Water authorities and survey contractors need depth and water-quality readings from lagoons and reservoirs, day after day, without a crewed launch. They need a solar-electric uncrewed catamaran that follows a programmed route while one person watches from shore. Each boat is built to order for one customer, who fits their own instruments.

The boat works in fresh and brackish water, in strong sun and among weed and shoals. Two people take it apart, without cutting a cable, and carry it to the bank. Anyone beside it must be able to stop both drives by hand.

The maker has a general workshop: sawing, turning, milling, routing, sheet-metal work, welding, plastic forming, assembly and painting. Suppliers offer castings, forgings, extrusions, mouldings, printing in plastic and metal, laser cutting, rubber parts and circuit boards. It does no fibre laminating.

| Need | Target or limit |
|---|---|
| Volume | 6 a year |
| Ready to sail, aerials included | 4.0 m long, 1.8 m wide |
| Taken apart | pieces up to 3.6 m and 35 kg |
| Mass without instruments | 100 kg |
| Draught with instruments | 0.30 m |
| Instruments | 15 kg; 25.6 V nominal, 1 A |
| Survey speed | 5 km/h |
| Average draw at that speed, instruments excluded | 110 W |
| Running time on batteries alone | 10 h |
| Recharge in 5 h of full sun | 1.1 kWh |
| Radio range | 8 km |
| Waves | 0.4 m, trough to crest |
| Electrical enclosures | IP67 |
| Holed once, anywhere, with instruments | stays afloat |
| Lifted by one hull, instruments removed | no lasting damage |
| Stern set down hard | 1,000 N under one hull |
| Person leaning on stern edge, ashore | 500 N |
| Wind load at the aerial's foot | 15 N sideways |

## Design

**What sizes the boat**

Ten hours at 110 W takes 1.1 kWh. The hardest structural case is lifting by one hull. I allow 26 kg for the hanging hull and 40 kg for everything between the hulls. Each of two crossbeams then carries (26 × 1.38 + 40 × 0.69) × 9.81 / 2 ≈ 311 N m at the lifted hull.

**Energy and the space it needs**

1. *Four 100 W panels.* With a quarter lost, 400 W × 5 h × 0.75 gives 1.5 kWh. Two panels would give 0.75 kWh, which is too little. Four panels of 1,060 × 540 mm, a bare instrument strip and room for the electronics behind them make a deck 1,180 mm wide and 3,020 mm long.
2. *Six 256 Wh lithium iron phosphate packs, three low in each hull.* Together they hold 1,536 Wh, or 14 h at 110 W. One central bank would put 15 kg high up and let one fault stop everything. Here each hull has its own charger, fuses and isolator, and either hull can feed the electronics.

**Keeping the deck out of the waves**

3. *Crossbeams on pylons.* I expect the loaded waterline about 260 mm above the skegs' soles. Beams laid on the hull decks would have their undersides 118 mm above water, below a 200 mm crest. The pylons raise them to 322 mm. Lowest hang the mast socket, at about 270 mm, and the loop of the aerial cable under it, at about 240.
4. *Beams of 40 × 2 mm 6061-T6 tube.* Bending stress is 311,000 / 2,160 = 144 MPa, against a yield of 240.
5. *Pylons in two materials.* The slit socket sees 311,000 / 5,200 = 60 MPa. Printed PA12 breaks at about 48, so socket and elbow are an A356-T6 casting, the knee, which yields at 165. Its spigot goes 100 mm into a flared PA12 foot, whose wall below it sees 311,000 / 32,800 ≈ 9.5 MPa. The foot's 5 mm rim, round the spigot's shoulder, sees about 6 × 311,000 / 100² / 10 ≈ 19 MPa; bending and the sun's heat come on top, and are still to be worked out. One knee pattern serves all four corners.

**Hulls that survive a hole**

6. *Slender hulls, 3,200 × 220 mm, in 4 mm ASA.* Twelve shells a year suit drape-forming over a raised tool. The tool controls the inside, to which bulkheads and floors are cut. Side walls lean 3° for release. The deck is split at the forward pylon so that its longer piece fits our router.
7. *Two bulkheads and 26.5 litres of foam a hull.* The loaded boat puts about 53 kg on each hull. With the battery bay flooded I estimate 73 litres of buoyancy left; with bay and stern both flooded, 60.

**Propulsion among weed and shoals**

8. *Two fixed thrusters, no rudder.* They sit 1,380 mm apart, so opposed thrusts of 20 N turn the boat with 27.6 N m, even at rest. A rudder needs way on the boat and adds a moving joint.
9. *Flooded direct-drive motors.* An inboard motor needs a shaft seal below water. Here water fills the potted motor, and the 5 mm stainless shaft runs in acetal bushes. Cruise needs an estimated 0.15 N m at 2,200 rpm; the motor is rated at 0.3 and peaks at 0.5. Peak thrust of 60 N on the rotor boss loads the bush flange to 60 / 54 = 1.1 MPa.
10. *A skeg round each nozzle.* Its sole lies 5 mm below the nozzle. With 1,000 N in the middle of the 204 mm opening, the sole bends 1 to 4 mm, depending on how firmly its ends hold, so the nozzle stays clear. Three M6 screws take the skeg into a backing plate inside the hull.

**A deck that people lean on**

11. *Two 60 × 30 × 3 mm stringers in 6061-T6.* The stern rail is 950 mm behind the aft beam. If one stringer takes the whole 500 N, the nearest rib weld sees 500 × 816 / 4,750 ≈ 86 MPa, against about 110 for heat-affected 6061. A 2 mm wall would see 119. People lean on the side edges too, so outer ribs and front rail are 40 × 20 × 3 mm in 6061-T6: one outer rib under 500 N sees 500 × 300 / 1,820 ≈ 82 MPa. In 2 mm 6063-T6 it would see about 110, against some 65. The cross ribs between the stringers share this bending, and are 40 × 20 × 2 mm in 6061-T6. The other rails and ribs have that size in 6063-T6.
12. *Split acetal clamps* join stringers to beams. Their height leaves 8.5 mm between the side rails and the knees.

**Control, aerial and cables**

13. *One sealed box at the stern.* It holds computer, radio, compass and control board. The stop button stands 9 mm out of the box but 1 mm inside the stern rail. Its two contacts cut one hull's drive relay each and leave the radio alive.
14. *A 30 mm aluminium mast* carries the whip about 1.7 m above water. With a 2 m shore aerial, line of sight is 4.12 × (√1.7 + √2) ≈ 11 km; the radio is rated for 10.
15. *Sealed plugs at every parting but one.* Trunk and solar cables run under the deck and down the aft pylons. The aerial cable runs inside the mast. The satellite antenna's lead enters the box through a gland, so the antenna is unscrewed from the deck and leaves with the box.

**Making**

- ASA: formed shells and decks; laser-cut bulkheads, floors, battens and nut frames; routed skegs, hatches and backing plates.
- PA12 powder printing: pylon feet, box, mast fittings, thruster bodies and propellers. Six boats a year don't justify moulds.
- Aluminium: sawn tubes, welded deck frame, laser-cut sheets, folded battery trays; knees sand-cast, then machined.
- Stainless 316: turned shafts, rotor bases and collars; sawn bolt sleeves.
- Others: milled acetal clamps, sawn foam blocks, cut EPDM gaskets, FR4 circuit boards.
- Bought: panels, packs, chargers, motors and controllers, electronics, connectors, glands, vents and fasteners.

**Assembly and service**

1. Bond bulkheads, floors, battens, backing plate and end foam into each shell. Fit the tray and side foam.
2. Join the deck pieces, nut frames, pylons and knees. Bond the deck on and leak-test each compartment with its openings blanked off.
3. Fit thrusters, controllers and skegs, then packs and hatches.
4. Slide the clamps onto the beams, plug these into the knees, draw the slit sockets shut and fit the cross bolts.
5. Clamp on the finished deck, then add box, mast and cables.

Packs lift out through the long hatch. The motor controller is reached through the stern hatch. Each thruster comes off with its bracket by two keel screws, once the skeg is off and the motor lead released.

**Check against the brief**

| Target | Verdict |
|---|---|
| 6 a year | met by the processes chosen |
| Length, width | met: 3.59 m to the aerial's disc, 1.60 m |
| Pieces 3.6 m, 35 kg | length met, 3.2 m; about 34 kg, to be weighed |
| Mass 100 kg | the parts add up to about 92 kg; to be weighed |
| Draught 0.30 m | about 0.26 m, to be tested |
| Instruments | 15 kg on four M6 points met: 147 × 1,360 / 4 / 9,500 ≈ 5 MPa in the two stringers, against 110; the socket's fuse is 1.5 A, quick-acting, as one of 1 A may blow at a steady 1 A, and the trunks' fuses are slow, lest a shorted instrument cut off the helm; to be tested, also that the socket's fuse blows before the trunk's 2 A fuse |
| 5 km/h at 110 W | to be tested; the shafts take 2 × 0.15 × 230 = 69 W |
| 10 h | 14 h at 110 W, to be tested |
| 1.1 kWh recharge | 1.5 kWh calculated, to be tested |
| 8 km radio | to be tested |
| 0.4 m waves | clear in still trim; pitching to be tested |
| IP67 | to be tested |
| Holed once | afloat by estimate, to be tested |
| Lifted by one hull | missed as drawn: mean stresses in beams and knees pass, but corners of the knee may yield; to be redrawn, and the foot's rim worked out, then proof-loaded |
| 1,000 N under stern | to be tested; sole at most 32 MPa |
| 500 N on stern edge | about 86 MPa at the welds if one stringer takes it all, against a limit of 110; to be proof-loaded |
| 15 N at the aerial's foot | met: 15 × 1,400 / 912 = 23 MPa in the mast, against a yield of 240; 21,000 / 76 ≈ 280 N on each socket bolt |
| Both drives stopped by hand | one push at the stern opens both relays; reach from alongside to be tested, and a second button added if it falls short |
| Brackish water, strong sun, weed | corrosion, heat in the closed hulls and box, and fouling of the nozzles to be tested |

Weak spots, both still open:

- Small corners at the knee's bolt seats and slit end may yield under the one-hull lift. They need larger radii and more metal, to be worked out so that the local stress stays below 165 MPa.
- A hull flooded in all three compartments keeps about 46 litres, which at best just floats the boat without instruments but not with them. That takes more than the brief's one hole; the buyer is to be asked whether to add foam for it.

The model that follows doesn't have the redrawn knee yet. Next:

1. Redraw the knee, work out the foot's rim and proof-load both; this holds up release.
2. Weigh the deck and load its stern and side edges; this holds up release too.
3. Test the fuses when the first boat is wired.

design.py (build123d, millimetres) builds the pieces and their assembly, and ends with product, the parts list, where each made piece names the folder of its shop programs. Its other words: bodies: what moves as one, the first standing still; joins: how the copies of a body hold; joints: a tree, each at 0 in the pose drawn; cables: drawn only; order: each copy with the way it comes from, and how far; show: about six seconds of the product at work; carries: the load of its use; yearly: how many are made in a year; spec: the ratings, loads, sizes and flows of such a product; drives: what moves each axis; tools: tool points with their payload; balances: it walks, flies, swims or balances. Part 1 of 4:

FILE: design.py
"""Solar catamaran survey drone, 3.2 x 1.6 m. The bows point to -y, port is +x, and the floor touches the skegs."""

import functools
import math
from bisect import bisect

from build123d import *


# ---- Hulls. Their sizes count from the middle of the seam between shell and deck.
HULL_LENGTH, HULL_BEAM, HULL_X, SEAM_Z = 3200, 220, 690, 290
HULL_WALL = 4
HULL_DRAFT = math.tan(math.radians(3))
BODY_R, STERN_R, STERN_Y = 13800, 80000, 790  # the seam in plan: an arc from the bow, and a flatter one aft of STERN_Y
BLUNT = 50  # the higher, the shorter the rounding of bow and stern
DECK_HIGH = 88
SHEER = [(-1600, 40, 12), (-1450, 49, 15), (-1200, 64, 18), (-1000, 77, 20), (-810, DECK_HIGH, 22), (810, DECK_HIGH, 22), (1000, 78.5, 19),
         (1100, 74, 17), (1300, 65, 15), (1500, 56, 13), (1700, 47, 13)]  # y, height of the deck, radius of its edge
KEEL = [(-1600, 38, 2), (-1530, 76, 2), (-1450, 104, 3), (-1200, 150, 6), (-900, 178, 14), (-600, 191, 23), (-300, 195, 29), (100, 195, 30), (450, 183, 30),
        (680, 168, 29), (750, 161, 28), (1000, 136, 26), (1350, 101, 22), (1400, 96, 19), (1430, 93, 17), (1500, 79, 11), (1600, 50, 4)]  # y, depth, half width of the keel's flat; straight along the skeg
BILGE = (0.6, 0.65)  # fullness of a section, downward and outward
BOND, SEAM_BOND = 0.1, 0.18  # glue lines on faces, and between trimmed edges
PYLON_Y = 680  # pylons, crossbeams and bulkheads, forward and aft
PLATE_T = 10  # bulkheads and floors
BATTEN_H, BATTEN_T = 24, 3
BATTENS = {"bow": (-1440, -690), "middle": (-670, 670), "stern": (800, 1440)}  # from and to
FLOORS_Y, LIMBER_D, FLOOR_SCREW_X, FLOOR_PILOT = (-528, -144, 510), 30, 24, 14
FOAM_LENGTH, FOAM_H, FOAM_WIDE, FOAM_TAPER, FOAM_Z = 400, 120, 126, 3.5, -24  # width in the middle, degrees a side
SIDE_FOAM_X, SIDE_FOAM_H, SIDE_FOAM_WIDE, SIDE_FOAM_TAPER = 52, 140, 38, 1.3  # beside the packs, from midships to each bulkhead: its inner face, and sizes as above
BULKHEAD_Y = PYLON_Y - PLATE_T / 2  # the face toward the battery bay
SOCKET_Y, DECK_SOCKETS = 790, {"trunk": -20, "solar": 20}  # on the deck, behind the aft pylon
SOCKET_M, SOCKET_THREAD, PLUG_RISE, SOCKET_PAD = 20, 14, 52, (76, 34)  # M20 x 1.5, as sold; the tapped pad lets a socket be changed from outside
GLAND_M = 16  # M16 x 1.5: glands, vents, drain plugs and the bulkheads' probes
BULKHEAD_VENT = (38, 60)  # x and z: bow and stern breathe into the bay through a membrane that holds water back
SUMP_X, SUMP_RISE = 16, 17  # drain plug and probe, side by side over the keel's inside, at the lowest place of bow and stern
CABLE_GLAND_M, CABLE_GLAND_Z, CABLE_GLAND_R = 25, 50, 5  # M25 x 1.5, in the aft bulkhead; the plugs pass its hole, and the cables lie on that radius
GLAND_WAYS = {"motor": (-90, 7), "solar": (30, 6.5), "trunk": (150, 6.5)}  # each cable's angle in that gland, and its diameter

# ---- Hatches: middle, length, half width forward and aft, screw, screws a side; and in from the edge: screws, the gasket's groove, the opening
LONG_HATCH = dict(y=0, length=1144, fore=72, aft=72, screw=5, count=15, edge=8, groove=(13, 20), rim=22)
STERN_HATCH = dict(y=1270, length=240, fore=44, aft=34, screw=4, count=4, edge=6, groove=(10, 15), rim=16)
HATCH_T, HATCH_R, HATCH_SCREW = 5, 12, 16
GASKET_T, GASKET_GAP = 3, 2  # closed-cell EPDM foam, squeezed by a third when its cover lies hard on its seat
NUT_FRAME_T, HATCH_INSERT = 12, 8  # frames and covers are of the deck's plastic, and grow with it in the sun; the inserts' seats are blind
ISOLATOR_Y, ISOLATOR_D, ISOLATOR_DEEP = 345, 44, 42
HATCH_VENT_Y = -520  # cap up, in the lee of the forward pylon: the sealed hull breathes through it in the sun
PANEL_HOLE, KEYWAY_W, KEYWAY_R = 22.3, 3.2, 11.35  # IEC 60947-5-1 22 mm panel hole, with its keyway
CORD, CORD_SEAT, ISOLATOR_RING, STOP_RING = 2, (2.6, 1.55), 30, 22  # the switches' O-rings: cord, its seat's width and depth, and their bores

# ---- Pylons and crossbeams
BEAM_Z, BEAM_D, BEAM_WALL = SEAM_Z + 312, 40, 2
ELBOW_R, ARM_D, ARM_LENGTH, SOCKET_DEPTH, SOCKET_PLAY = 44, 48, 180, 100, 0.4
NECK_TOP = BEAM_Z - SEAM_Z - ELBOW_R
FOOT = [(52, 85, 80), (64, 99, 94), (76, 99, 95), (90, 92, 88), (108, 81, 74), (135, 66, 61), (165, 49, 50), (198, 33, 39), (230, 26, 33), (NECK_TOP, 25, 31)]  # z, half sizes across and along
FOOT_FULL, PYLON_WALL, SOLE_T = 2.4, 5, 6
SPIGOT, SPIGOT_DEPTH, SPIGOT_ROOT_R, SPIGOT_BOND = (52, 40), 100, 3, 0.18  # the knee's, in the pylon: along and across the hull, depth, radius at the shoulder, glue line
SPIGOT_Z = NECK_TOP - SPIGOT_DEPTH
VAULT_R = 8  # the neck is solid round the spigot's well, and blends into the foot's wall under it
TIP_CORE, ROOT_CORE, ARM_CORE_D = (17, 23), (15, 23), 37  # the knee's hollow: half sizes at the spigot's tip and shoulder, and across in the arm
KNEE_PLAY, KNEE_SLEEVE_HOLE = 0.25, 12.5  # the bored socket's play on the bare beam, and its cross hole
SOCKET_LEAD, SPIGOT_LEAD = 1, 0.8  # chamfers
KNEE_DRAFT, KNEE_FILLET, SEAT_STOCK, SEAT_R, PINCH_SEAT = 2, 2, 1.5, 1, 6.5  # the cast lugs are milled back by SEAT_STOCK, up to PINCH_SEAT over their bolts
SOLE_OPENING, DRAIN_D, PYLON_SCREWS = (72, 112), 6, [(x, y) for x in (-52, 52) for y in (-28, 28)]
CROSS_BOLT_X, CROSS_BOLT_GRIP = 145, 50  # inboard of the hull's middle
CROSS_SEAT_D, CROSS_SEAT_DRAFT = 20, 15
CROSS_SLEEVE = (12, 1.5, CROSS_BOLT_GRIP - KNEE_PLAY)  # across, wall, length: the bolt locks the beam in the closed socket, and bears on the sleeve
SLIT_W, PINCH_GRIP, PINCH_LUG, PINCH_OUT = 2.5, 20, 13, 4.5  # the sockets of beams and mast are slit, and drawn shut by two M5 bolts that lie PINCH_OUT outside them
ARM_SLIT, ARM_PINCH_X = 115, (171, 124)  # from the mouth; inboard of the hull's middle
SLIT_END_D = 8  # the arm's slit ends in a drilled hole, in the thicker wall behind the socket
SLEEVE_DRILLED, SLEEVE_PRINTED = 0.2, 0.5  # a sleeve's play in its holes
BEAM_LENGTH = 2 * (HULL_X - ARM_LENGTH + SOCKET_DEPTH)
NECK_BAND_Z, ARM_BAND_X, BAND_W = 246, 92, 15
CABLE_D, CABLE_LANE, NECK_CABLE_Y, ARM_CABLE_Y = 8, 4.1, 37, 30  # the bands hold trunk and solar cable side by side behind the aft pylon

# ---- Solar deck
TUBE_W, TUBE_H, TUBE_WALL, TUBE_R, TUBE_BORE_R = 40, 20, 2, 3, 1
HEAVY, HEAVY_WALL = ("stringer", "outer rib", "front rail"), 3  # they bend most when somebody leans on the deck's edge
STRINGER_W, STRINGER_H = 60, 30  # they carry the overhangs. Flush on top, so that both ends stand open under the rails, and drain
CLAMP_L, CLAMP_W, CLAMP_R, CLAMP_BORE, CLAMP_SLIT, CLAMP_BOLT_Y = 76, 40, 2, BEAM_D + 0.1, 2, 28
CLAMP_OVER, CLAMP_UNDER = 22.5, 32.5  # from the beam's axis; the rails clear the arms by 8.5, three times the loaded beam's sag there
CLAMP_H = CLAMP_OVER + CLAMP_UNDER
CLAMP_CHAMFER, RIVET_NUT_RECESS = 0.8, (14, 1.5)
STRINGER_Z = BEAM_Z + CLAMP_OVER
FRAME_TOP = STRINGER_Z + STRINGER_H
FRAME_Z = FRAME_TOP - TUBE_H
DECK_HALF, DECK_FRONT, DECK_CORNER, DECK_AFT, QUARTER = 590, -1370, 1440, 1650, 55  # QUARTER: degrees by which the aft corners are cut
STERN_HALF = DECK_HALF - (DECK_AFT - DECK_CORNER) * math.tan(math.radians(QUARTER))
QUARTER_LENGTH = (DECK_AFT - DECK_CORNER) / math.cos(math.radians(QUARTER))
STRINGER_X, BAY = 240, 546
RIBS_Y = [DECK_FRONT + TUBE_W / 2 + k * BAY for k in range(1, 6)]
BAYS_Y = [y - BAY / 2 for y in RIBS_Y]
INNER_RIB, OUTER_RIB = 2 * STRINGER_X - STRINGER_W, DECK_HALF - TUBE_W - STRINGER_X - STRINGER_W / 2
OUTER_RIB_X = STRINGER_X + (STRINGER_W + OUTER_RIB) / 2
STRINGER_LENGTH, STRINGER_Y = DECK_AFT - DECK_FRONT - 2 * TUBE_W, (DECK_AFT + DECK_FRONT) / 2
SHEET_T, AFT_PLATE_T, BORDER = 0.8, 2, 6
DECK_SCREWS_X, DECK_SCREW_Y, AFT_SCREW_X = (-490, 0, 490), 13, 200  # DECK_SCREW_Y: from the middle of a rib
BAY_HOLES = [(x, s * (BAY / 2 - DECK_SCREW_Y)) for s in (-1, 1) for x in DECK_SCREWS_X]
AFT_HOLES = [(x, RIBS_Y[-1] + DECK_SCREW_Y) for x in DECK_SCREWS_X] + [(s * AFT_SCREW_X, DECK_AFT - TUBE_W / 2) for s in (-1, 1)]
PILOT, RIVET_NUT_HOLE, CLIP_X = 3.3, 9, 300
SHORT_LEAD_X = 450  # the aft panels' lead passes no rib with a clip, so it is kept short and crosses the beam close to the pylon
FRAME_DRAIN_D, FRAME_DRAIN_X = 5, 70  # under each rail and rib that has screws in its top, to both sides of its middle
PAYLOAD_ABOVE, PAYLOAD_BELOW = 200, 140  # M6 rivet nuts in both stringers, ahead and astern of the strip's middle: closed ones above for instruments, and others below for a probe's pole
PANEL, CELL, CELLS, CELL_SHIFT = (1060, 540, 2), 125, (8, 4), -20
JUNCTION, JUNCTION_X = (42, 84, 14), 506

# ---- Mast
MAST_Y, MAST_RAKE, MAST_D, MAST_WALL = 1426, 22, 30, 1.5
MAST_ABOVE, MAST_BELOW, MAST_BOLT = 1400, 120, 70  # along the mast, from the frame's top
MAST_SOCKET_D, MAST_SOCKET_BOLT_X, MAST_FLANGE_T, MAST_BOLT_GRIP = 44, 38, 15, 46
MAST_SLEEVE = (9, 1, MAST_BOLT_GRIP - SOCKET_PLAY)  # as at the cross bolts
MAST_SLIT, MAST_PINCH = 114, (40, 100)  # down the mast, from the frame's top
CAP_H, CAP_SPIGOT, CAP_SCREW, CAP_SCREW_HOLE = 22, 35, 18, 3.2
DISC_D, DISC_T, WHIP_LENGTH, WHIP_COIL_Z = 64, 2, 280, 115
AERIAL_M, AERIAL_STUD, AERIAL_FOOT, TNC_D, SMA_D = 12, 14, 4, 11.1, 6.35  # the whip's base, as sold; TNC 7/16-28 and SMA 1/4-36

# ---- Electronics box. Its sizes count from the middle of its underside.
BOX_Y, BOX_L, BOX_W, BOX_H, LID_H, BOX_WALL = 1565, 280, 150, 90, 18, 4
BOX_Z = FRAME_TOP + AFT_PLATE_T
BOX_CORNER, BOX_RIM, SHELF_Z = 26, 9, 12
LID_EDGE, BOX_BOSS = 8, (10, 11)  # BOX_BOSS: of the inner lid screws, width at the tip and depth
LID_HOLE = 4.8  # ISO 273 coarse, as both hole patterns are printed
LID_PITCH = (BOX_L - 2 * LID_EDGE) / 3  # four screws a side, so that none lies under the mast
LID_SCREWS = [((k - 1.5) * LID_PITCH, s * (BOX_W / 2 - LID_EDGE)) for k in range(4) for s in (-1, 1)]
BOX_FEET = [(x, y) for x in (-128, 128) for y in (-36, 36)]
BOX_SOCKETS, PLATE_PORT_D = {"aerial": -44, "port": -10, "starboard": 24}, 30  # y, in the floor, over holes in the aft plate
SERVICE_AT, SIDE_GLAND_AT, GNSS_AT = (-98, 26), (-10, 46), (196, 1555)  # x and z, y and z, x and y
STOP_AT, VENT_AT, PAYLOAD_AT = (-87, 53), (90, 58), (-30, 68)  # x and z on the aft wall, y and z on the starboard wall
STOP_WELL, STOP_WELL_R = (68, 54, 30), 12  # wide, high, deep: the head stands 9 out of the wall, so a palm gives it its stroke of 5, and 1 inside the stern rail, which takes a knock
STOP_COLLAR, STOP_RISE, STOP_NECK, STOP_DEEP = 29.5, 39, 13, 47  # as sold: across, and from the wall's outside to its top, its thread's end and its terminals
BOARD_T, BOARD_R = 1.6, 3
CONTROL_BOARD, CONTROL_AT = (100, 84), (-74, -8)
CONTROL_HOLES = [(x, y) for x in (-45, 45) for y in (-37, 37)]
CONTROL_SOCKETS = {"port": (10, -5), "starboard": (10, 30), "computer": (43, -15), "radio": (43, 13), "compass": (34, 13), "antenna": (25, 13),
                   "stop": (-19, -31), "service": (-16, -14), "payload": (-6, -36)}
UNITS = {"computer": ((72, -22), [(x, y) for x in (-44, 44) for y in (-25, 25)]), "radio": ((56, 33), [(-28, 0), (28, 0)]),
         "compass": ((108, 34), [(0, -18), (0, 18)])}  # middle and screw holes
UNIT_FLANGE = 2

# ---- Battery tray, in the hull's sizes
TRAY_Z, TRAY_FROM, TRAY_TO, TRAY_W, TRAY_H, TRAY_T, TRAY_K = -140, -550, 530, 83, 25, 2, 0.38
TRAY_TOP = TRAY_Z + TRAY_T
BATTERY, BATTERY_PITCH, STRAP_Y, STRAP_W, POST_X, POST_Y = (77, 181, 167), 192, 60, 20, 18, 80
BATTERY_HANDLE = (16, 96, 26)
BATTERIES_Y = [FLOORS_Y[0] + (k + 0.5) * BATTERY_PITCH for k in range(3)]
TABS_Y, TAB_W, TAB_H = [FLOORS_Y[0] + k * BATTERY_PITCH for k in range(4)], 28, 14  # folded up from the tray's floor, at both ends of each pack
TAB_GAP, TAB_WINDOW = 2, 26  # the cut beside a tab, and its length, which clears the brake's die
TAB_FLAT = TAB_H - 2 * TRAY_T + math.pi / 2 * (1 + TRAY_K) * TRAY_T  # with its bend, laid flat
POWER_BOARD, POWER_Y = (66, 240), 190
POWER_HOLES = [(x, y) for x in (-28, 28) for y in (-115, -25, 115)]
POWER_SOCKETS = {"battery 3": (-21, -100), "battery 2": (-21, -84), "battery 1": (-21, -68), "charger": (-21, -52), "isolator": (14, -19),
                 "motor": (-8, 64), "trunk": (0, 110), "bow": (-24, 74), "bilge": (-24, 86), "stern": (-24, 98), "sounder": (22, 98)}
CHARGER, CHARGER_Y, CHARGER_HOLES = (65, 124, 32), 400, [(0, -69), (0, 69)]
SOUNDER_Y, PROBE_Y = -10, 50  # the leak probe lies at the lowest place of the battery bay

# ---- Thruster. Its sizes count from the nozzle's mouth, z aft along the shaft and y up
THRUSTER_Y, THRUSTER_Z, NOZZLE_R, DUCT_R, NOZZLE_L, PAD_Y = 1215, -199, 61, 49, 56, 65
PAD_INSERTS = [(x, z) for x in (-8, 8) for z in (25, 43)]
HUB_R, BASE_FRONT, BASE_BACK, BASE_WEB = 25, -12, 9, 5
ARM_FOOT, ARM_FOOT_R, ARM_SCREW_Z, ARM_SEAT_R = (10, 5, 16), 54, 10.5, 57.5  # ARM_FOOT: width, from and to
ARM_ANGLE = 45  # so that a driver passes the bracket
TUBE_D, TUBE_END, NOSE_SCREW_X, NOSE_TIP, TAIL_TIP = 13, 29, 18.5, -56, 84
SHAFT_D, SHAFT_PLAY, SEAT_D, SHAFT_PRESS, BUSH_D, BUSH_FLANGE, END_PLAY = 5, 0.08, 4, 0.03, 7, 1, 0.15
STATOR_RIBS, STATOR_RIB_D = 6, 1.2  # crush ribs, which centre the stator on its tube while the epoxy between them cures
STATOR_D, STATOR_FROM, STATOR_TO, RING_D, RING_BORE = 35, 10, 26, 43, 40.5
AIR_GAP, MAGNET_T, MAGNET_GAP = 0.5, 1.5, 3  # the ring is thickest behind the magnets, where it carries their flux
ROTOR_BOSS_Z, ROTOR_SPIGOT_Z, RING_END, ROTOR_END, ROTOR_BOSS_D = TUBE_END + BUSH_FLANGE + END_PLAY, 33, 36, 39, 10
ROTOR_SPIGOT_D, ROTOR_CHAMFER, SHAFT_CHAMFER = RING_BORE - 0.1, 0.5, 0.4
COLLAR_D, COLLAR_L = 12, 7
COLLAR_Z = BASE_FRONT - BUSH_FLANGE - END_PLAY - COLLAR_L
SHAFT_FROM, FLAT_X, FLAT_L = -22, 2.2, 5  # the flat under the collar's set screw
PROP_D, PROP_PITCH, PROP_Z, PROP_END, PROP_SCREW_X = 96, 75, 29, 42.5, 13
BLADE = [(17, 22, 4.6), (25, 29, 4), (33, 35, 3.4), (41, 36, 2.8), (49, 26, 2.2)]  # radius, chord, thickness
LEAD_Y, LEAD_Z = 14, -28  # where the motor's lead passes the base, and where it rises
MOUNT_Y, BRACKET, MOUNT_SCREW_Y, MOUNT_LEAD_Y, LEAD_HOLE = 1224, (44, 192, 8), 82, -37, 14.5  # on the keel; the lead's plug passes the hole

# ---- Skeg and backing plate, in the hull's sizes
SKEG_T, SKEG_FROM, SKEG_TO, SKEG_RAMP, SKEG_TIP, SKEG_R, SKEG_EDGE_R = 20, 800, 1396, 25, 3, 25, 8  # the ramp in degrees from level; corners, and edges
APERTURE, SOLE_H = (1122, 1326), 25  # round the thruster; the sole lies 5 under the nozzle
SKEG_SCREWS_Y, SKEG_GRIP, SKEG_BORE = (930, 1080, 1358), 58, 13
BACKING_FROM, BACKING_TO, BACKING_T, BACKING_H, BACKING_R = 890, 1384, 25, 28, 8  # on edge along the keel
RISER_FROM, RISER_TO, RISER_Z, RISER_WINDOW = 1170, 1312, 16, (84, 56)  # it holds the lead's gland and the controller 55 above the waterline, and 55 under the stern hatch
LEAD_RISE_Y, ESC_Y, ESC_HOLES = THRUSTER_Y + LEAD_Z, 1262, (-36, 36)
MOUNT_THREAD, SKEG_THREAD, ESC_THREAD, GLAND_THREAD = (5, 20), (6, 20), (3, 9), 14  # size and depth, in the backing plate

# ---- Cable clip and board standoff, as sold
P_CLIP_NYLON_D = 8  # diameter of the cable or bundle that it holds
P_CLIP_NYLON_W = 10  # width of the band
P_CLIP_NYLON_T = 1.2  # thickness of the band
P_CLIP_NYLON_BEND = 1  # inner radius of the upper leg's bend
P_CLIP_NYLON_HOLE = 4.4  # screw hole
P_CLIP_NYLON_HX = 12.0  # from the cable's axis to the screw
P_CLIP_NYLON_END = 17.0  # from the cable's axis to the legs' end
HEXAGON_STANDOFF_M = 3  # thread, major diameter
HEXAGON_STANDOFF_L = 8  # length
HEXAGON_STANDOFF_AF = 5.5  # width across flats
HEXAGON_STANDOFF_DEPTH = 4.0  # thread depth from each end; half of L where it runs right through

UP = (Align.CENTER, Align.CENTER, Align.MIN)
DOWN = (Align.CENTER, Align.CENTER, Align.MAX)
PITCH = {3: 0.5, 4: 0.7, 5: 0.8, 6: 1, 8: 1.25, 12: 1.75, 16: 1.5, 20: 1.5, 25: 1.5}
CLEAR = {3: 3.4, 4: 4.5, 5: 5.5, 6: 6.6, 8: 9, 12: 12.4, 16: 16.2, 20: 20.2}


# ======== The hull's lines

def fair(rows, s):
    """The other columns at s, on smooth curves that never overshoot the rows."""
    k = min(max(bisect([r[0] for r in rows], s) - 1, 0), len(rows) - 2)
    rate = lambda i: [(v - u) / (rows[i + 1][0] - rows[i][0]) for u, v in zip(rows[i], rows[i + 1])]
    slope = lambda i: [2 * p * q / (p + q) if p * q > 0 else 0 for p, q in zip(rate(max(i - 1, 0)), rate(min(i, len(rows) - 2)))]
    h = rows[k + 1][0] - rows[k][0]
    t = (s - rows[k][0]) / h
    return [(1 - t) ** 2 * ((1 + 2 * t) * a + t * h * p) + t * t * ((3 - 2 * t) * b + (t - 1) * h * q) for a, b, p, q in zip(rows[k], rows[k + 1], slope(k), slope(k + 1))][1:]


def plan_arc(y):
    """Centre and radius of the seam's arc at y."""
    shift = (STERN_R - BODY_R) / BODY_R * (y > STERN_Y)
    return HULL_BEAM / 2 - BODY_R - shift * math.sqrt(BODY_R ** 2 - STERN_Y ** 2), -shift * STERN_Y, STERN_R if shift else BODY_R


def outside(y):
    """Half breadth, deck height, keel depth, radius of the deck's edge and half the keel's flat."""
    cx, cy, r = plan_arc(y)
    (high, edge), (deep, flat) = fair(SHEER, y), fair(KEEL, y)
    end = math.sqrt(max(1 - (2 * y / HULL_LENGTH) ** BLUNT, 0))
    return [end * v for v in (cx + math.sqrt(r * r - (y - cy) ** 2), high, deep, edge, flat)]


def station(y, inset):
    """The same sizes on a surface that lies inset under the outside."""
    ball = [(outside(y + inset * math.sin(a)), inset * math.cos(a)) for a in map(math.radians, range(-90, 91, 2))]
    half, high, deep = ((min if inset > 0 else max)(sizes[i] - less for sizes, less in ball) for i in range(3))
    whole, _, _, edge, flat = outside(y)
    return half, high, deep, max(edge - whole + half, 0.4 * edge * half / whole), min(flat, 0.5 * half)


def hull_edges(y, side, inset, skirt=0):
    """The section at y from seam to seam: over the deck (side 1) or under the keel (-1). skirt carries it past the seam."""
    half, high, deep, edge, flat = station(y, inset)
    at = lambda x, z: Vector(x, y, z)
    if side > 0:
        top, turn = half - high * HULL_DRAFT, at(half - (high - edge) * HULL_DRAFT, high - edge)
        edges = [Edge.make_line(at(half + skirt * HULL_DRAFT, -skirt), turn), Edge.make_bezier(turn, at(top, high), at(top - edge, high), weights=[1, 0.72, 1])]
    else:
        down, out = BILGE[0] * deep - inset / 4, BILGE[1] * (half - flat) - inset / 4  # less full inside, so that the wall stays even round the bilge
        edges = [Edge.make_line(at(half + skirt * HULL_DRAFT, skirt), at(half, 0))] if skirt else []
        edges.append(Edge.make_bezier(at(half, 0), at(half - down * HULL_DRAFT, -down), at(flat + out, -deep), at(flat, -deep)))
    last = edges[-1] @ 1
    return [*edges, Edge.make_line(last, at(-last.X, last.Z)), *(e.mirror(Plane.YZ) for e in edges[::-1])]


def hull_stations(inset=0):
    """Closer together toward bow and stern."""
    return [(HULL_LENGTH / 2 - inset) * math.sin(math.radians(a)) for a in (-89, *range(-88, 89, 2), 89)]


@functools.cache
def hull_body(side, inset=0, skirt=0, stations=None):
    """The solid above or below the seam."""
    sections = []
    for y in stations or hull_stations(inset):
        edges = hull_edges(y, side, inset, skirt)
        sections.append(Wire([*edges, Edge.make_line(edges[-1] @ 0, edges[0] @ 0)]))
    return Solid.make_loft(sections)


def inner_section(y):
    """The outline of a plate that stands across the hull at y, laid flat."""
    narrow = y + math.copysign(PLATE_T / 2, y)
    wire = Wire(hull_edges(narrow, 1, HULL_WALL + BOND) + hull_edges(narrow, -1, HULL_WALL + BOND))
    return Face(Plane.XZ.offset(-narrow).to_local_coords(wire))


def on_slope(rows, y, sign):
    """A place on the deck's or the keel's outside, tilted with it."""
    rise = sign * (fair(rows, y + 1)[0] - fair(rows, y - 1)[0]) / 2
    return Location((0, y, sign * fair(rows, y)[0]), (math.degrees(math.atan(rise)), 0, 0))


def on_deck(hatch):
    return on_slope(SHEER, hatch["y"], 1)


def keel_z(y, above=0):
    """The height of the keel's straight run, or of a line that lies so far above it."""
    return above * math.hypot(1, fair(KEEL, MOUNT_Y)[0] - fair(KEEL, MOUNT_Y + 1)[0]) - fair(KEEL, y)[0]


MOUNT = on_slope(KEEL, MOUNT_Y, -1)
THRUSTER = Plane((0, THRUSTER_Y, THRUSTER_Z), x_dir=(-1, 0, 0), z_dir=(0, 1, 0)).location
MAST = Location((0, MAST_Y, FRAME_TOP), (-MAST_RAKE, 0, 0))
LEVEL = Location((0, 0, CAP_H), (MAST_RAKE, 0, 0))  # the cap's top, from the end of the mast


# ======== Shared features

def turned(*points):
    """A solid of revolution about z from (radius, z) points."""
    with BuildPart() as part:
        with BuildSketch(Plane.XZ):
            Polygon(*points, align=None)
        revolve(axis=Axis.Z)
    return part.part


def blind_thread(d, depth):
    """A tapped hole down from z = 0, with the drilled end under it."""
    r, end = (d - PITCH[d]) / 2, -depth - 2 * PITCH[d]
    return turned((0, 0), (d / 2, 0), (d / 2, -depth), (r, -depth), (r, end), (0, end - r / math.tan(math.radians(59))))


def insert_hole(d, length):
    """The seat of a heat-set insert, down from z = 0, with a lead-in and room for the screw's tip."""
    r = (d + 1) / 2
    return turned((0, 0), (r + 0.3, 0), (r, -0.3), (r, -length - 1.5), (0, -length - 1.5))


def oval(a, b, full=2, bulge=()):
    """A closed curve of half sizes a and b: an ellipse, or fuller. bulge: three points that it takes in place of its end toward +y."""
    shape = lambda v: math.copysign(abs(v) ** (2 / full), v)
    points = [Vector(a * shape(round(math.cos(k * math.pi / 8), 9)), b * shape(round(math.sin(k * math.pi / 8), 9))) for k in range(16)]
    points[3:3 + len(bulge)] = map(Vector, bulge)
    return Wire(Edge.make_spline(points, periodic=True, parameters=list(range(17))))


# ======== Hull

def make_hull_shell():
    with BuildPart() as shell:
        add(hull_body(-1))
        add(hull_body(-1, HULL_WALL, 1), mode=Mode.SUBTRACT)
        with Locations(MOUNT):  # thruster screws and lead
            with Locations((0, -MOUNT_SCREW_Y), (0, MOUNT_SCREW_Y)):
                Cylinder(CLEAR[5] / 2, 3 * HULL_WALL, mode=Mode.SUBTRACT)
            with Locations((0, MOUNT_LEAD_Y)):
                Cylinder(LEAD_HOLE / 2, 3 * HULL_WALL, mode=Mode.SUBTRACT)
        with Locations(*[(0, y, keel_z(y)) for y in SKEG_SCREWS_Y]):
            Cylinder(CLEAR[6] / 2, 3 * HULL_WALL, mode=Mode.SUBTRACT)
    return shell.part


def hatch_half(hatch, y):
    return (hatch["fore"] + hatch["aft"]) / 2 + (hatch["aft"] - hatch["fore"]) * y / hatch["length"]


def hatch_outline(hatch, inset=0, r=HATCH_R):
    end = hatch["length"] / 2 - inset
    fore, aft = hatch_half(hatch, -end) - inset, hatch_half(hatch, end) - inset
    with BuildSketch() as outline:
        Polygon((fore, -end), (aft, end), (-aft, end), (-fore, -end), align=None)
        fillet(outline.vertices(), r)
    return outline.sketch


def hatch_band(hatch, start, end):
    """A band of even width between two distances from the edge."""
    with BuildSketch() as strip:
        add(hatch_outline(hatch, start))
        add(hatch_outline(hatch, end, HATCH_R + start - end), mode=Mode.SUBTRACT)
    return strip.sketch


def hatch_holes(hatch):
    end, steps = hatch["length"] / 2, hatch["count"] - 1
    row = [(end - HATCH_R) * (2 * k / steps - 1) for k in range(steps + 1)]
    return [(s * (hatch_half(hatch, y) - hatch["edge"]), y) for s in (1, -1) for y in row] + [(0, s * (end - hatch["edge"])) for s in (-1, 1) if hatch is LONG_HATCH]


def deck_holes():
    """Round holes in the main deck: x, y, diameter."""
    holes = [(x, (on_deck(h) * Pos(x, y, -HULL_WALL / 2)).position.Y, CLEAR[5]) for h in (LONG_HATCH, STERN_HATCH) for x, y in hatch_holes(h)]
    return holes + [(x, y, CLEAR[5]) for x, y in PYLON_FIXINGS if y > -PYLON_Y] + [(x, SOCKET_Y, CLEAR[SOCKET_M]) for x in DECK_SOCKETS.values()]


PYLON_FIXINGS = [(x, middle + y) for middle in (-PYLON_Y, PYLON_Y) for x, y in PYLON_SCREWS]


@functools.cache
def deck_moulding():
    return hull_body(1, 0, -SEAM_BOND).cut(hull_body(1, HULL_WALL, 1))


def make_foredeck():
    with BuildPart() as deck:
        add(deck_moulding())
        split(bisect_by=Plane.XZ.offset(PYLON_Y + SEAM_BOND), keep=Keep.TOP)  # a butt under the pylon, so that the main deck fits the router
        with Locations(*[(x, y, DECK_HIGH) for x, y in PYLON_FIXINGS if y < -PYLON_Y]):
            Cylinder(CLEAR[5] / 2, 3 * HULL_WALL, mode=Mode.SUBTRACT)
    return deck.part


def make_main_deck():
    with BuildPart() as deck:
        add(deck_moulding())
        split(bisect_by=Plane.XZ.offset(PYLON_Y), keep=Keep.BOTTOM)
        with BuildSketch(Plane.XY.offset(DECK_HIGH + 1)):
            for hatch in (LONG_HATCH, STERN_HATCH):
                with Locations((0, hatch["y"])):
                    add(hatch_outline(hatch, hatch["rim"]))
            for x, y, d in deck_holes():
                with Locations((x, y)):
                    Circle(d / 2)
        extrude(amount=-DECK_HIGH / 2, mode=Mode.SUBTRACT)
    return deck.part


def batten_arc(name):
    """Outer radius and angle of a seam batten, and the turn about the seam's centre that brings it to its place."""
    start, end = BATTENS[name]
    cx, cy, r = plan_arc((start + end) / 2)
    r -= HULL_WALL + BOND + HULL_DRAFT * BATTEN_H / 2
    first, last = (math.degrees(math.asin((y - cy) / r)) for y in (start, end))
    return r, last - first, Pos(cx, cy) * Rot(0, 0, first) * Pos(r, 0)


def batten(name):
    """A strip bonded inside the seam, which lines up shell and deck"""
    r, angle, _ = batten_arc(name)
    with BuildPart() as strip:
        with BuildSketch(Plane.XZ):
            Rectangle(BATTEN_T, BATTEN_H, align=(Align.MAX, Align.CENTER))
        revolve(axis=Axis((-r, 0, 0), (0, 0, 1)), revolution_arc=angle)
    return strip.part


def make_bow_batten():
    return batten("bow")


def make_middle_batten():
    return batten("middle")


def make_stern_batten():
    return batten("stern")


def bulkhead_holes(end):
    """The tapped holes of the forward (-1) or the aft (1) bulkhead: x, z, thread."""
    low = HULL_WALL + SUMP_RISE - outside(end * PYLON_Y)[2]
    holes = {"vent": (*BULKHEAD_VENT, GLAND_M), "drain": (SUMP_X, low, GLAND_M), "probe": (-SUMP_X, low, GLAND_M)}
    return {**holes, "gland": (0, CABLE_GLAND_Z, CABLE_GLAND_M)} if end > 0 else holes


def bulkhead(end):
    """Watertight. Each fitting screws in from the battery bay, where a hand reaches it through the long hatch"""
    with BuildPart() as plate:
        extrude(inner_section(end * PYLON_Y), PLATE_T, dir=(0, 0, 1))
        for x, z, size in bulkhead_holes(end).values():
            with Locations((x, z, PLATE_T)):
                Hole(size / 2)
    return plate.part


def make_forward_bulkhead():
    return bulkhead(-1)


def make_aft_bulkhead():
    return bulkhead(1)


def make_socket_pad():
    """Bonded under the deck"""
    with BuildPart() as pad:
        with BuildSketch():
            SlotOverall(*SOCKET_PAD)
            with Locations(*[(x, 0) for x in DECK_SOCKETS.values()]):
                Circle(SOCKET_M / 2, mode=Mode.SUBTRACT)
        extrude(amount=PLATE_T)
    return pad.part


def floor(y):
    """A frame on the keel that carries the battery tray"""
    with BuildPart() as plate:
        with BuildSketch():
            add(inner_section(y))
            with Locations((0, TRAY_Z)):
                Rectangle(HULL_BEAM, HULL_BEAM, align=(Align.CENTER, Align.MAX), mode=Mode.INTERSECT)
            with Locations((0, HULL_WALL - outside(y)[2])):
                Circle(LIMBER_D / 2, mode=Mode.SUBTRACT)
        extrude(amount=PLATE_T, dir=(0, 0, 1))
        with BuildSketch(Plane.XZ.offset(-TRAY_Z)):
            with Locations((-FLOOR_SCREW_X, PLATE_T / 2), (FLOOR_SCREW_X, PLATE_T / 2)):
                Circle(PILOT / 2)
        extrude(amount=FLOOR_PILOT, mode=Mode.SUBTRACT)
    return plate.part


def make_forward_floor():
    return floor(FLOORS_Y[0])


def make_middle_floor():
    return floor(FLOORS_Y[1])


def make_aft_floor():
    return floor(FLOORS_Y[2])


def make_buoyancy_block():
    slant = FOAM_LENGTH / 2 * math.tan(math.radians(FOAM_TAPER))
    with BuildPart() as block:
        with BuildSketch():
            Trapezoid(FOAM_WIDE + 2 * slant, FOAM_LENGTH, 90 - FOAM_TAPER)
        extrude(amount=FOAM_H / 2, both=True)
    return block.part


def make_side_block():
    """Four line each battery bay: with that holed, the hull still has 73 litres for its 53 kg, payload and all. The face at x = 0 is the inner one"""
    end = BULKHEAD_Y / 2
    slant = end * math.tan(math.radians(SIDE_FOAM_TAPER))
    with BuildPart() as block:
        with BuildSketch():
            Polygon((0, -end), (SIDE_FOAM_WIDE + slant, -end), (SIDE_FOAM_WIDE - slant, end), (0, end), align=None)
        extrude(amount=SIDE_FOAM_H / 2, both=True)
    return block.part


def hatch_plate(hatch):
    with BuildPart() as plate:
        with BuildSketch():
            add(hatch_outline(hatch))
            with Locations(*hatch_holes(hatch)):
                Circle(CLEAR[hatch["screw"]] / 2, mode=Mode.SUBTRACT)
        extrude(amount=HATCH_T)
        extrude(hatch_band(hatch, *hatch["groove"]), GASKET_GAP, dir=(0, 0, 1), mode=Mode.SUBTRACT)
    return plate.part


def make_long_hatch():
    with BuildPart() as hatch:
        add(hatch_plate(LONG_HATCH))
        with Locations((0, ISOLATOR_Y, HATCH_T)):
            Hole(PANEL_HOLE / 2)
            with Locations((0, KEYWAY_R)):
                Hole(KEYWAY_W / 2)
        with Locations((0, HATCH_VENT_Y, HATCH_T)):
            Hole(CLEAR[GLAND_M] / 2)
    return hatch.part


def make_stern_hatch():
    return hatch_plate(STERN_HATCH)


def hatch_gasket(hatch):
    start, end = hatch["groove"]
    with BuildPart() as gasket:
        extrude(hatch_band(hatch, start + 0.5, end - 0.5), GASKET_T, dir=(0, 0, 1))
    return gasket.part


def make_long_gasket():
    return hatch_gasket(LONG_HATCH)


def make_stern_gasket():
    return hatch_gasket(STERN_HATCH)


def nut_frame(hatch):
    """Solvent-welded under the deck, round the opening, with a drilled seat for each insert"""
    r, deep = (hatch["screw"] + 1) / 2, HATCH_INSERT + 0.5
    with BuildPart() as frame:
        with BuildSketch():
            add(hatch_outline(hatch))
            add(hatch_outline(hatch, 2 * hatch["edge"]), mode=Mode.SUBTRACT)
        extrude(amount=NUT_FRAME_T)
        with Locations(*[(x, y, NUT_FRAME_T) for x, y in hatch_holes(hatch)]):
            add(turned((0, 0), (r + 0.3, 0), (r, -0.3), (r, -deep), (0, -deep - r / math.tan(math.radians(59)))), mode=Mode.SUBTRACT)
    return frame.part


def make_long_nut_frame():
    return nut_frame(LONG_HATCH)


def make_stern_nut_frame():
    return nut_frame(STERN_HATCH)


def tray_holes():
    """x, y, diameter: into the floors, for the board's standoffs, and the charger's pilots."""
    return ([(s * FLOOR_SCREW_X, y, CLEAR[4]) for y in FLOORS_Y for s in (-1, 1)] + [(x, POWER_Y + y, CLEAR[3]) for x, y in POWER_HOLES]
            + [(x, CHARGER_Y + y, PILOT) for x, y in CHARGER_HOLES])


def tab_window(y):
    """The cut round a tab, whose root lies ahead of it."""
    with BuildSketch() as window:
        with Locations((0, y - 1.5 * TRAY_T)):
            Rectangle(TAB_W + 2 * TAB_GAP, TAB_WINDOW, align=(Align.CENTER, Align.MIN))
            with Locations(*[(s * (TAB_W + TAB_GAP) / 2, 0) for s in (-1, 1)]):
                SlotOverall(2 * TAB_GAP, TAB_GAP, rotation=90)
    return window.sketch


def make_battery_tray():
    with BuildPart() as tab:
        with BuildSketch(Plane.YZ):
            with Locations((TRAY_T / 2, 0)):
                RectangleRounded(2 * TAB_H, 2 * TAB_H, 2 * TRAY_T, align=(Align.MAX, Align.MIN))
            with Locations((-TRAY_T / 2, TRAY_T)):
                RectangleRounded(2 * TAB_H, 2 * TAB_H, TRAY_T, align=(Align.MAX, Align.MIN), mode=Mode.SUBTRACT)
            Rectangle(3 * TRAY_T, TAB_H, align=(Align.CENTER, Align.MIN), mode=Mode.INTERSECT)
        extrude(amount=TAB_W / 2, both=True)
    with BuildPart() as tray:
        with BuildSketch(Plane.XZ.offset(-TRAY_TO)):
            RectangleRounded(TRAY_W, 2 * TRAY_H, 2 * TRAY_T, align=(Align.CENTER, Align.MIN))
            with Locations((0, TRAY_H)):
                RectangleRounded(TRAY_W - 2 * TRAY_T, 2 * (TRAY_H - TRAY_T), TRAY_T, mode=Mode.SUBTRACT)
                Rectangle(2 * TRAY_W, 2 * TRAY_H, align=(Align.CENTER, Align.MIN), mode=Mode.SUBTRACT)
        extrude(amount=TRAY_TO - TRAY_FROM)
        for y in TABS_Y:
            extrude(tab_window(y), TRAY_T, dir=(0, 0, 1), mode=Mode.SUBTRACT)
        with Locations(*[(0, y) for y in TABS_Y]):
            add(tab.part)
        for x, y, d in tray_holes():
            with Locations((x, y)):
                Cylinder(d / 2, 3 * TRAY_T, mode=Mode.SUBTRACT)
    return tray.part


def backing_outline():
    """Seen from port: along the keel, with the riser under the stern hatch."""
    foot = lambda y: (y, keel_z(y, HULL_WALL + BOND))
    top = lambda y: (y, foot(y)[1] + BACKING_H)
    with BuildSketch() as outline:
        Polygon(foot(BACKING_FROM), foot(BACKING_TO), top(BACKING_TO), top(RISER_TO), (RISER_TO, RISER_Z), (RISER_FROM, RISER_Z), top(RISER_FROM), top(BACKING_FROM), align=None)
        fillet(outline.vertices().filter_by(lambda v: keel_z(v.X, BACKING_H) < v.Y < RISER_Z - 1), BACKING_R)
        with Locations((ESC_Y - BACKING_R, (RISER_Z + top(ESC_Y)[1]) / 2)):
            RectangleRounded(*RISER_WINDOW, BACKING_R, mode=Mode.SUBTRACT)
    return outline.sketch


def make_backing_plate():
    """Of the hull's plastic, solvent-welded to it. The screws' holes are blind, and the lead's bore ends above the waterline"""
    under = HULL_WALL + BOND
    with BuildPart() as plate:
        with BuildSketch(Plane.YZ):
            add(backing_outline())
        extrude(amount=BACKING_T / 2, both=True)
        with Locations((0, LEAD_RISE_Y, RISER_Z)):
            Cylinder(LEAD_HOLE / 2, SEAM_Z, align=DOWN, mode=Mode.SUBTRACT)
            Cylinder(GLAND_M / 2, GLAND_THREAD, align=DOWN, mode=Mode.SUBTRACT)
        with Locations(*[(0, ESC_Y + y, RISER_Z) for y in ESC_HOLES]):
            add(blind_thread(*ESC_THREAD), mode=Mode.SUBTRACT)
        with Locations(*[MOUNT * Location((0, s * MOUNT_SCREW_Y, under), (180, 0, 0)) for s in (-1, 1)]):
            add(blind_thread(*MOUNT_THREAD), mode=Mode.SUBTRACT)
        with Locations(*[Location((0, y, keel_z(y, under) - 1), (180, 0, 0)) for y in SKEG_SCREWS_Y]):
            add(blind_thread(*SKEG_THREAD), mode=Mode.SUBTRACT)
    return plate.part


def skeg_outline(past=0):
    """Seen from port: a ramp, a sole under the nozzle and a post astern of it. past carries its edges on into the hull."""
    ramp, tip = math.tan(math.radians(SKEG_RAMP)), keel_z(SKEG_FROM) - SKEG_TIP
    root = lambda y: (y, keel_z(y) + 2 * past)
    start, (fore, aft) = SKEG_FROM - past / ramp, APERTURE
    with BuildSketch() as outline:
        Polygon(root(start), (start, tip + past), (SKEG_FROM + (tip + SEAM_Z) / ramp, -SEAM_Z), (SKEG_TO, -SEAM_Z), root(SKEG_TO),
                root(aft), (aft, SOLE_H - SEAM_Z), (fore, SOLE_H - SEAM_Z), root(fore), align=None)
        fillet(outline.vertices().filter_by_position(Axis.Y, -SEAM_Z - 1, SOLE_H - SEAM_Z + 1), SKEG_R)
    return outline.sketch


def make_skeg():
    """It takes the ground in the thruster's place, ashore and under way, and sheds weed and line"""
    with BuildPart() as skeg:
        with BuildSketch(Plane.YZ):
            add(skeg_outline(2 * SKEG_EDGE_R))
        extrude(amount=SKEG_T / 2, both=True)
        fillet(skeg.faces().filter_by(Axis.X).edges().filter_by(lambda e: e.center().Z < keel_z(e.center().Y)), SKEG_EDGE_R)
        split(bisect_by=Plane(MOUNT), keep=Keep.BOTTOM)
        split(bisect_by=Plane.XZ.offset(-SKEG_FROM), keep=Keep.BOTTOM)
        for y in SKEG_SCREWS_Y:
            with Locations(Location((0, y, -SEAM_Z), (180, 0, 0))):
                CounterBoreHole(CLEAR[6] / 2, SKEG_BORE / 2, SEAM_Z + keel_z(y) - SKEG_GRIP, SEAM_Z)
    return skeg.part


def bare_board(size, holes):
    with BuildPart() as board:
        with BuildSketch():
            RectangleRounded(*size, BOARD_R)
            with Locations(*holes):
                Circle(1.6, mode=Mode.SUBTRACT)
        extrude(amount=BOARD_T)
    return board.part


def make_power_board():
    return bare_board(POWER_BOARD, POWER_HOLES)


def make_control_board():
    return bare_board(CONTROL_BOARD, CONTROL_HOLES)


# ======== Pylons and beams

def pinch_lug(stock=0, draft=0):
    """On a slit socket, which lies toward +x: the bolt runs along z"""
    with BuildPart() as lug:
        with BuildSketch():
            Circle(PINCH_LUG / 2)
            Rectangle(2 * PINCH_OUT, PINCH_LUG, align=(Align.MIN, Align.CENTER))
        extrude(amount=PINCH_GRIP / 2 + stock, both=True, taper=draft)
    return lug.part


ARM_MOUTH, ARM_CROSS = Location((-ARM_LENGTH, 0, NECK_TOP + ELBOW_R), (0, 90, 0)), Location((-CROSS_BOLT_X, 0, NECK_TOP + ELBOW_R), (90, 0, 0))
ARM_PINCHES = [Plane((-x, 0, NECK_TOP + ELBOW_R - ARM_D / 2 - PINCH_OUT), x_dir=(0, 0, 1), z_dir=(0, -1, 0)).location for x in ARM_PINCH_X]
MAST_PINCHES = [Plane((0, MAST_SOCKET_D / 2 + PINCH_OUT, -down), x_dir=(0, -1, 0), z_dir=(1, 0, 0)).location for down in MAST_PINCH]


def pylon_body(bottom, wall):
    """A flared foot and a streamlined neck. With wall: the room inside."""
    heights = [bottom + (NECK_TOP - bottom) * k / 18 for k in range(19)]
    return Solid.make_loft([Pos(0, 0, z) * oval(*(v - wall for v in fair(FOOT, z)), 2 + (FOOT_FULL - 2) * (NECK_TOP - z) / (NECK_TOP - FOOT[0][0])) for z in heights])


def spigot_outline(grow=0):
    """Its two flats clock the knee."""
    with BuildSketch() as outline:
        SlotOverall(*(v + 2 * grow for v in SPIGOT), rotation=90)
    return outline.sketch

@functools.cache
def make_pylon():
    """Port forward and starboard aft."""
    sole = DECK_HIGH + SOLE_T
    with BuildPart() as room:
        add(pylon_body(sole, PYLON_WALL))
        split(bisect_by=Plane.XY.offset(SPIGOT_Z), keep=Keep.BOTTOM)
        fillet(room.edges().group_by(Axis.Z)[-1], VAULT_R)
    with BuildPart() as pylon:
        add(pylon_body(FOOT[0][0], 0))
        add(room.part, mode=Mode.SUBTRACT)
        with BuildSketch(Plane.XY.offset(SPIGOT_Z)):
            add(spigot_outline(SPIGOT_BOND))
        extrude(amount=SPIGOT_DEPTH, mode=Mode.SUBTRACT)
        fillet(pylon.faces().sort_by(Axis.Z)[-1].inner_wires()[0].edges(), SPIGOT_ROOT_R)
        with Locations(*[(x, y, sole - 1) for x, y in PYLON_SCREWS]):
            Cylinder(6, 13, align=UP)  # screw bosses
        with Locations((0, PYLON_Y)):
            add(hull_body(1, -BOND, 0, tuple(range(-PYLON_Y - 120, -PYLON_Y + 121, 40))), mode=Mode.SUBTRACT)
        with BuildSketch(Plane.XY.offset(DECK_HIGH - 1)):
            RectangleRounded(*SOLE_OPENING, 14)
        extrude(amount=SOLE_T + 2, mode=Mode.SUBTRACT)
        with Locations((0, 0, DECK_HIGH)):
            Cylinder(DRAIN_D / 2, HULL_BEAM, rotation=(90, 0, 0), mode=Mode.SUBTRACT)  # drains, fore and aft
        with Locations(*[(x, y, DECK_HIGH - 1) for x, y in PYLON_SCREWS]):
            Cylinder(1.9, 17, align=UP, mode=Mode.SUBTRACT)
    return pylon.part


def make_mirrored_pylon():
    """Port aft and starboard forward."""
    with BuildPart() as pylon:
        add(make_pylon())
        mirror(about=Plane.XZ, mode=Mode.REPLACE)
    return pylon.part


def ellipse(a, b):
    return Rot(0, 0, 90) * Wire(Edge.make_ellipse(b, a))


def elbow(neck, r):
    """A quarter turn toward -x, from the half sizes that it has on the neck to a round of radius r."""
    sizes = lambda k: [v + (r - v) * k / 10 for v in neck]
    return Solid.make_loft([Pos(-ELBOW_R, 0, NECK_TOP) * Rot(0, -9 * k, 0) * Pos(ELBOW_R, 0) * ellipse(*sizes(k)) for k in range(11)])


def knee_core(past):
    """The way through spigot, elbow and arm, carried so far past both ends."""
    with BuildPart() as core:
        add(elbow(ROOT_CORE, ARM_CORE_D / 2))
        add(Solid.make_loft([Pos(0, 0, SPIGOT_Z) * ellipse(*TIP_CORE), Pos(0, 0, NECK_TOP) * ellipse(*ROOT_CORE)]))
        low, high = core.faces().filter_by(GeomType.PLANE).sort_by(Axis.Z)
        extrude(low, past, dir=(0, 0, -1))
        extrude(high, ARM_LENGTH - ELBOW_R + past, dir=(-1, 0, 0))
    return core.part


def knee_head(stock=0):
    """Elbow and arm, with the pinch bolts' lugs and the cross bolt's seats, which stand higher by stock."""
    with BuildPart() as head:
        with Locations(ARM_MOUTH):
            Cylinder(ARM_D / 2, ARM_LENGTH - ELBOW_R, rotation=(0, 0, 180), align=UP)
        with Locations(*ARM_PINCHES):
            add(pinch_lug(SEAT_STOCK, KNEE_DRAFT))
        fillet([edge for foot in head.faces().sort_by(SortBy.AREA)[-1].inner_wires() for edge in foot.edges()], KNEE_FILLET)
        with Locations(ARM_CROSS, ARM_CROSS * Rot(180, 0, 0)):
            slope = math.tan(math.radians(CROSS_SEAT_DRAFT))
            Cone(CROSS_SEAT_D / 2 + slope * CROSS_BOLT_GRIP / 2, CROSS_SEAT_D / 2 - slope * stock, CROSS_BOLT_GRIP / 2 + stock, align=UP)
        add(elbow(FOOT[-1][1:], ARM_D / 2))
    return head.part


def make_knee():
    """The pylon's elbow and slit socket, with a spigot that takes the beam's bending down into the flared foot."""
    bore = (BEAM_D + KNEE_PLAY) / 2
    with BuildPart() as seat:
        Box(2 * PINCH_LUG, 2 * PINCH_LUG, PINCH_GRIP, align=(Align.MAX, Align.CENTER, Align.CENTER))
        fillet(seat.edges().filter_by(Axis.Y), SEAT_R)
    with BuildPart() as knee:
        add(knee_head())
        with BuildSketch(Plane.XY.offset(SPIGOT_Z)):
            add(spigot_outline())
        extrude(amount=SPIGOT_DEPTH)
        shoulder = knee.faces().filter_by(Plane.XY).sort_by(Axis.Z)[1]
        fillet(shoulder.inner_wires()[0].edges(), SPIGOT_ROOT_R)
        chamfer(knee.edges().group_by(Axis.Z)[0], SPIGOT_LEAD)
        add(knee_core(1), mode=Mode.SUBTRACT)
        with Locations(ARM_MOUTH):
            add(turned((0, 0), (bore + SOCKET_LEAD, 0), (bore, SOCKET_LEAD), (bore, SOCKET_DEPTH), (0, SOCKET_DEPTH)), mode=Mode.SUBTRACT)
        with Locations(ARM_CROSS):
            Cylinder(KNEE_SLEEVE_HOLE / 2, 2 * CROSS_BOLT_GRIP, mode=Mode.SUBTRACT)
        with Locations(ARM_MOUTH.position):
            Box(2 * ARM_SLIT, SLIT_W, ARM_D, align=DOWN, mode=Mode.SUBTRACT)
            with Locations((ARM_SLIT, 0)):
                Cylinder(SLIT_END_D / 2, ARM_D, align=DOWN, mode=Mode.SUBTRACT)
        with Locations(*ARM_PINCHES):
            Cylinder(CLEAR[5] / 2, 2 * PINCH_GRIP, mode=Mode.SUBTRACT)
            with Locations((PINCH_SEAT, 0, -PINCH_GRIP), (PINCH_SEAT, 0, PINCH_GRIP)):
                add(seat.part, mode=Mode.SUBTRACT)
    return knee.part


def band(lower, upper, cables):
    """A strap round an oval, from its half sizes at each edge, and round the two cables that lie so far behind its middle."""
    with BuildPart() as strap:
        for grow, mode in ((1.3, Mode.ADD), (0.1, Mode.SUBTRACT)):
            r = CABLE_D / 2 + 0.5 + grow
            bulge = [(CABLE_LANE + r, cables + 1.5), (0, cables + r + 0.8), (-CABLE_LANE - r, cables + 1.5)]
            add(Solid.make_loft([Pos(0, 0, s * BAND_W / 2) * oval(a + grow, b + grow, bulge=bulge) for s, (a, b) in ((-1, lower), (1, upper))]), mode=mode)
    return strap.part


def make_neck_band():
    return band(fair(FOOT, NECK_BAND_Z - BAND_W / 2), fair(FOOT, NECK_BAND_Z + BAND_W / 2), NECK_CABLE_Y)


def make_arm_band():
    return band((ARM_D / 2, ARM_D / 2), (ARM_D / 2, ARM_D / 2), ARM_CABLE_Y)


def make_crossbeam():
    """Its only holes lie on the neutral axis, inside the sockets."""
    with BuildPart() as beam:
        with BuildSketch(Plane.YZ):
            Circle(BEAM_D / 2)
            Circle(BEAM_D / 2 - BEAM_WALL, mode=Mode.SUBTRACT)
        extrude(amount=BEAM_LENGTH / 2, both=True)
        with Locations((CROSS_BOLT_X - HULL_X, 0), (HULL_X - CROSS_BOLT_X, 0)):
            Cylinder((CROSS_SLEEVE[0] + SLEEVE_DRILLED) / 2, 2 * BEAM_D, rotation=(90, 0, 0), mode=Mode.SUBTRACT)
    return beam.part


def sleeve(outer, wall, length):
    with BuildPart() as tube:
        Cylinder(outer / 2, length)
        Cylinder(outer / 2 - wall, length, mode=Mode.SUBTRACT)
    return tube.part


def make_cross_sleeve():
    return sleeve(*CROSS_SLEEVE)


def make_beam_clamp():
    """A slit collar on the beam, whose axis is x. One bolt holds it to the stringer, which backs its crown, and the other draws the slit shut"""
    with BuildPart() as clamp:
        with BuildSketch(Plane.YZ):
            with Locations((0, CLAMP_OVER)):
                RectangleRounded(CLAMP_L, CLAMP_H, CLAMP_R, align=(Align.CENTER, Align.MAX))
            Circle(CLAMP_BORE / 2, mode=Mode.SUBTRACT)
        extrude(amount=CLAMP_W / 2, both=True)
        chamfer(clamp.edges().filter_by(lambda e: e.geom_type == GeomType.CIRCLE and e.radius > CLAMP_R + 1), CLAMP_CHAMFER)
        Box(2 * CLAMP_W, CLAMP_L, CLAMP_SLIT, align=(Align.CENTER, Align.MIN, Align.CENTER), mode=Mode.SUBTRACT)
        with Locations(*[(0, s * CLAMP_BOLT_Y, CLAMP_OVER) for s in (-1, 1)]):
            CounterBoreHole(CLEAR[6] / 2, RIVET_NUT_RECESS[0] / 2, RIVET_NUT_RECESS[1])
    return clamp.part


# ======== Solar deck

# Frame members lie along x with the deck's outside toward -y: length at the middle, mitre at each end,
# and holes in the top and in the underside (x, y, diameter).
half_turn = lambda a, b: TUBE_W / 2 * (math.tan(math.radians(a)) + math.tan(math.radians(b)))
RIB_SCREWS = lambda x: [(x, -DECK_SCREW_Y, PILOT), (x, DECK_SCREW_Y, PILOT)]
STRINGER_NUTS = lambda y, off: [(y + s * off - STRINGER_Y, 0, RIVET_NUT_HOLE) for s in (-1, 1)]
DRAINS = [(s * FRAME_DRAIN_X, 0, FRAME_DRAIN_D) for s in (-1, 1)]
MEMBERS = {
    "front rail": (2 * DECK_HALF - TUBE_W, 45, 45, [(x, DECK_SCREW_Y, PILOT) for x in DECK_SCREWS_X], DRAINS),
    "side rail": (DECK_CORNER - DECK_FRONT - half_turn(45, QUARTER / 2), 45, QUARTER / 2, [], []),
    "quarter rail": (QUARTER_LENGTH - half_turn(QUARTER / 2, 45 - QUARTER / 2), QUARTER / 2, 45 - QUARTER / 2, [], []),
    "stern rail": (2 * STERN_HALF - half_turn(45 - QUARTER / 2, 45 - QUARTER / 2), 45 - QUARTER / 2, 45 - QUARTER / 2, [(s * AFT_SCREW_X, 0, PILOT) for s in (-1, 1)], DRAINS),
    "stringer": (STRINGER_LENGTH, 0, 0, STRINGER_NUTS(BAYS_Y[2], PAYLOAD_ABOVE),
                 STRINGER_NUTS(-PYLON_Y, CLAMP_BOLT_Y) + STRINGER_NUTS(BAYS_Y[2], PAYLOAD_BELOW) + STRINGER_NUTS(PYLON_Y, CLAMP_BOLT_Y)),
    "inner rib": (INNER_RIB, 0, 0, RIB_SCREWS(0), DRAINS),
    "mast rib": (INNER_RIB, 0, 0, RIB_SCREWS(0), [(s * MAST_SOCKET_BOLT_X, 0, RIVET_NUT_HOLE) for s in (-1, 1)] + DRAINS),
    "centre rib": (BAY - TUBE_W, 0, 0, [], [(0, 0, PILOT)]),  # under the middle of each sheet; the hole vents it for welding
    "outer rib": (OUTER_RIB, 0, 0, RIB_SCREWS(DECK_SCREWS_X[-1] - OUTER_RIB_X), [(CLIP_X + P_CLIP_NYLON_HX - OUTER_RIB_X, 0, PILOT)] + DRAINS),
}


def tube_size(name):
    return (STRINGER_W, STRINGER_H) if name == "stringer" else (TUBE_W, TUBE_H)


def member(name):
    length, start, end, above, below = MEMBERS[name]
    wide, high = tube_size(name)
    wall = HEAVY_WALL if name in HEAVY else TUBE_WALL
    with BuildPart() as tube:
        with BuildSketch(Plane.YZ):
            RectangleRounded(wide, high, TUBE_R)
            RectangleRounded(wide - 2 * wall, high - 2 * wall, TUBE_BORE_R, mode=Mode.SUBTRACT)
        extrude(amount=length / 2 + wide, both=True)
        for way, mitre in ((-1, start), (1, end)):
            split(bisect_by=Plane((way * length / 2, 0, 0), z_dir=(way, math.tan(math.radians(mitre)), 0)), keep=Keep.BOTTOM)
        for x, y, d, align in [(*hole, UP) for hole in above] + [(*hole, DOWN) for hole in below]:
            with Locations((x, y)):
                Cylinder(d / 2, high, align=align, mode=Mode.SUBTRACT)
    return tube.part


def make_front_rail():
    return member("front rail")


def make_side_rail():
    return member("side rail")


def make_quarter_rail():
    return member("quarter rail")


def make_stern_rail():
    return member("stern rail")


def make_stringer():
    return member("stringer")


def make_inner_rib():
    return member("inner rib")


def make_mast_rib():
    return member("mast rib")


def make_centre_rib():
    return member("centre rib")


def make_outer_rib():
    return member("outer rib")


def make_deck_sheet():
    """Under each panel, and bare as the middle strip."""
    with BuildPart() as sheet:
        with BuildSketch():
            RectangleRounded(2 * (DECK_HALF - BORDER), BAY - 1, 2)
            with Locations(*BAY_HOLES):
                Circle(CLEAR[4] / 2, mode=Mode.SUBTRACT)
            with GridLocations(2 * STRINGER_X, 2 * PAYLOAD_ABOVE, 2, 2):
                Circle(RIVET_NUT_RECESS[0] / 2, mode=Mode.SUBTRACT)  # round the heads of the payload's rivet nuts
        extrude(amount=SHEET_T)
    return sheet.part


def make_aft_plate():
    side, aft = DECK_HALF - BORDER, DECK_AFT - BORDER
    corner = DECK_CORNER - BORDER * math.tan(math.radians(QUARTER / 2))
    stern = side - (aft - corner) * math.tan(math.radians(QUARTER))
    with BuildPart() as plate:
        with BuildSketch() as outline:
            Polygon((-side, RIBS_Y[-1] + 0.5), (side, RIBS_Y[-1] + 0.5), (side, corner), (stern, aft), (-stern, aft), (-side, corner), align=None)
            fillet(outline.vertices(), 2)
            with Locations(*AFT_HOLES, *[(x, BOX_Y + y) for x, y in BOX_FEET]):
                Circle(CLEAR[4] / 2, mode=Mode.SUBTRACT)
            with Locations(*[(0, BOX_Y + y) for y in BOX_SOCKETS.values()]):
                Circle(PLATE_PORT_D / 2, mode=Mode.SUBTRACT)
            with Locations((0, MAST_Y + 0.5)):
                SlotOverall(MAST_D + 5, MAST_D + 1, rotation=90, mode=Mode.SUBTRACT)
            with Locations(GNSS_AT):
                Circle(CLEAR[6] / 2, mode=Mode.SUBTRACT)
        extrude(amount=AFT_PLATE_T)
    return plate.part


def make_solar_laminate():
    with BuildPart() as panel:
        with BuildSketch():
            RectangleRounded(*PANEL[:2], 8)
            with Locations(*BAY_HOLES):
                Circle(2.5, mode=Mode.SUBTRACT)
        extrude(amount=PANEL[2])
    return panel.part
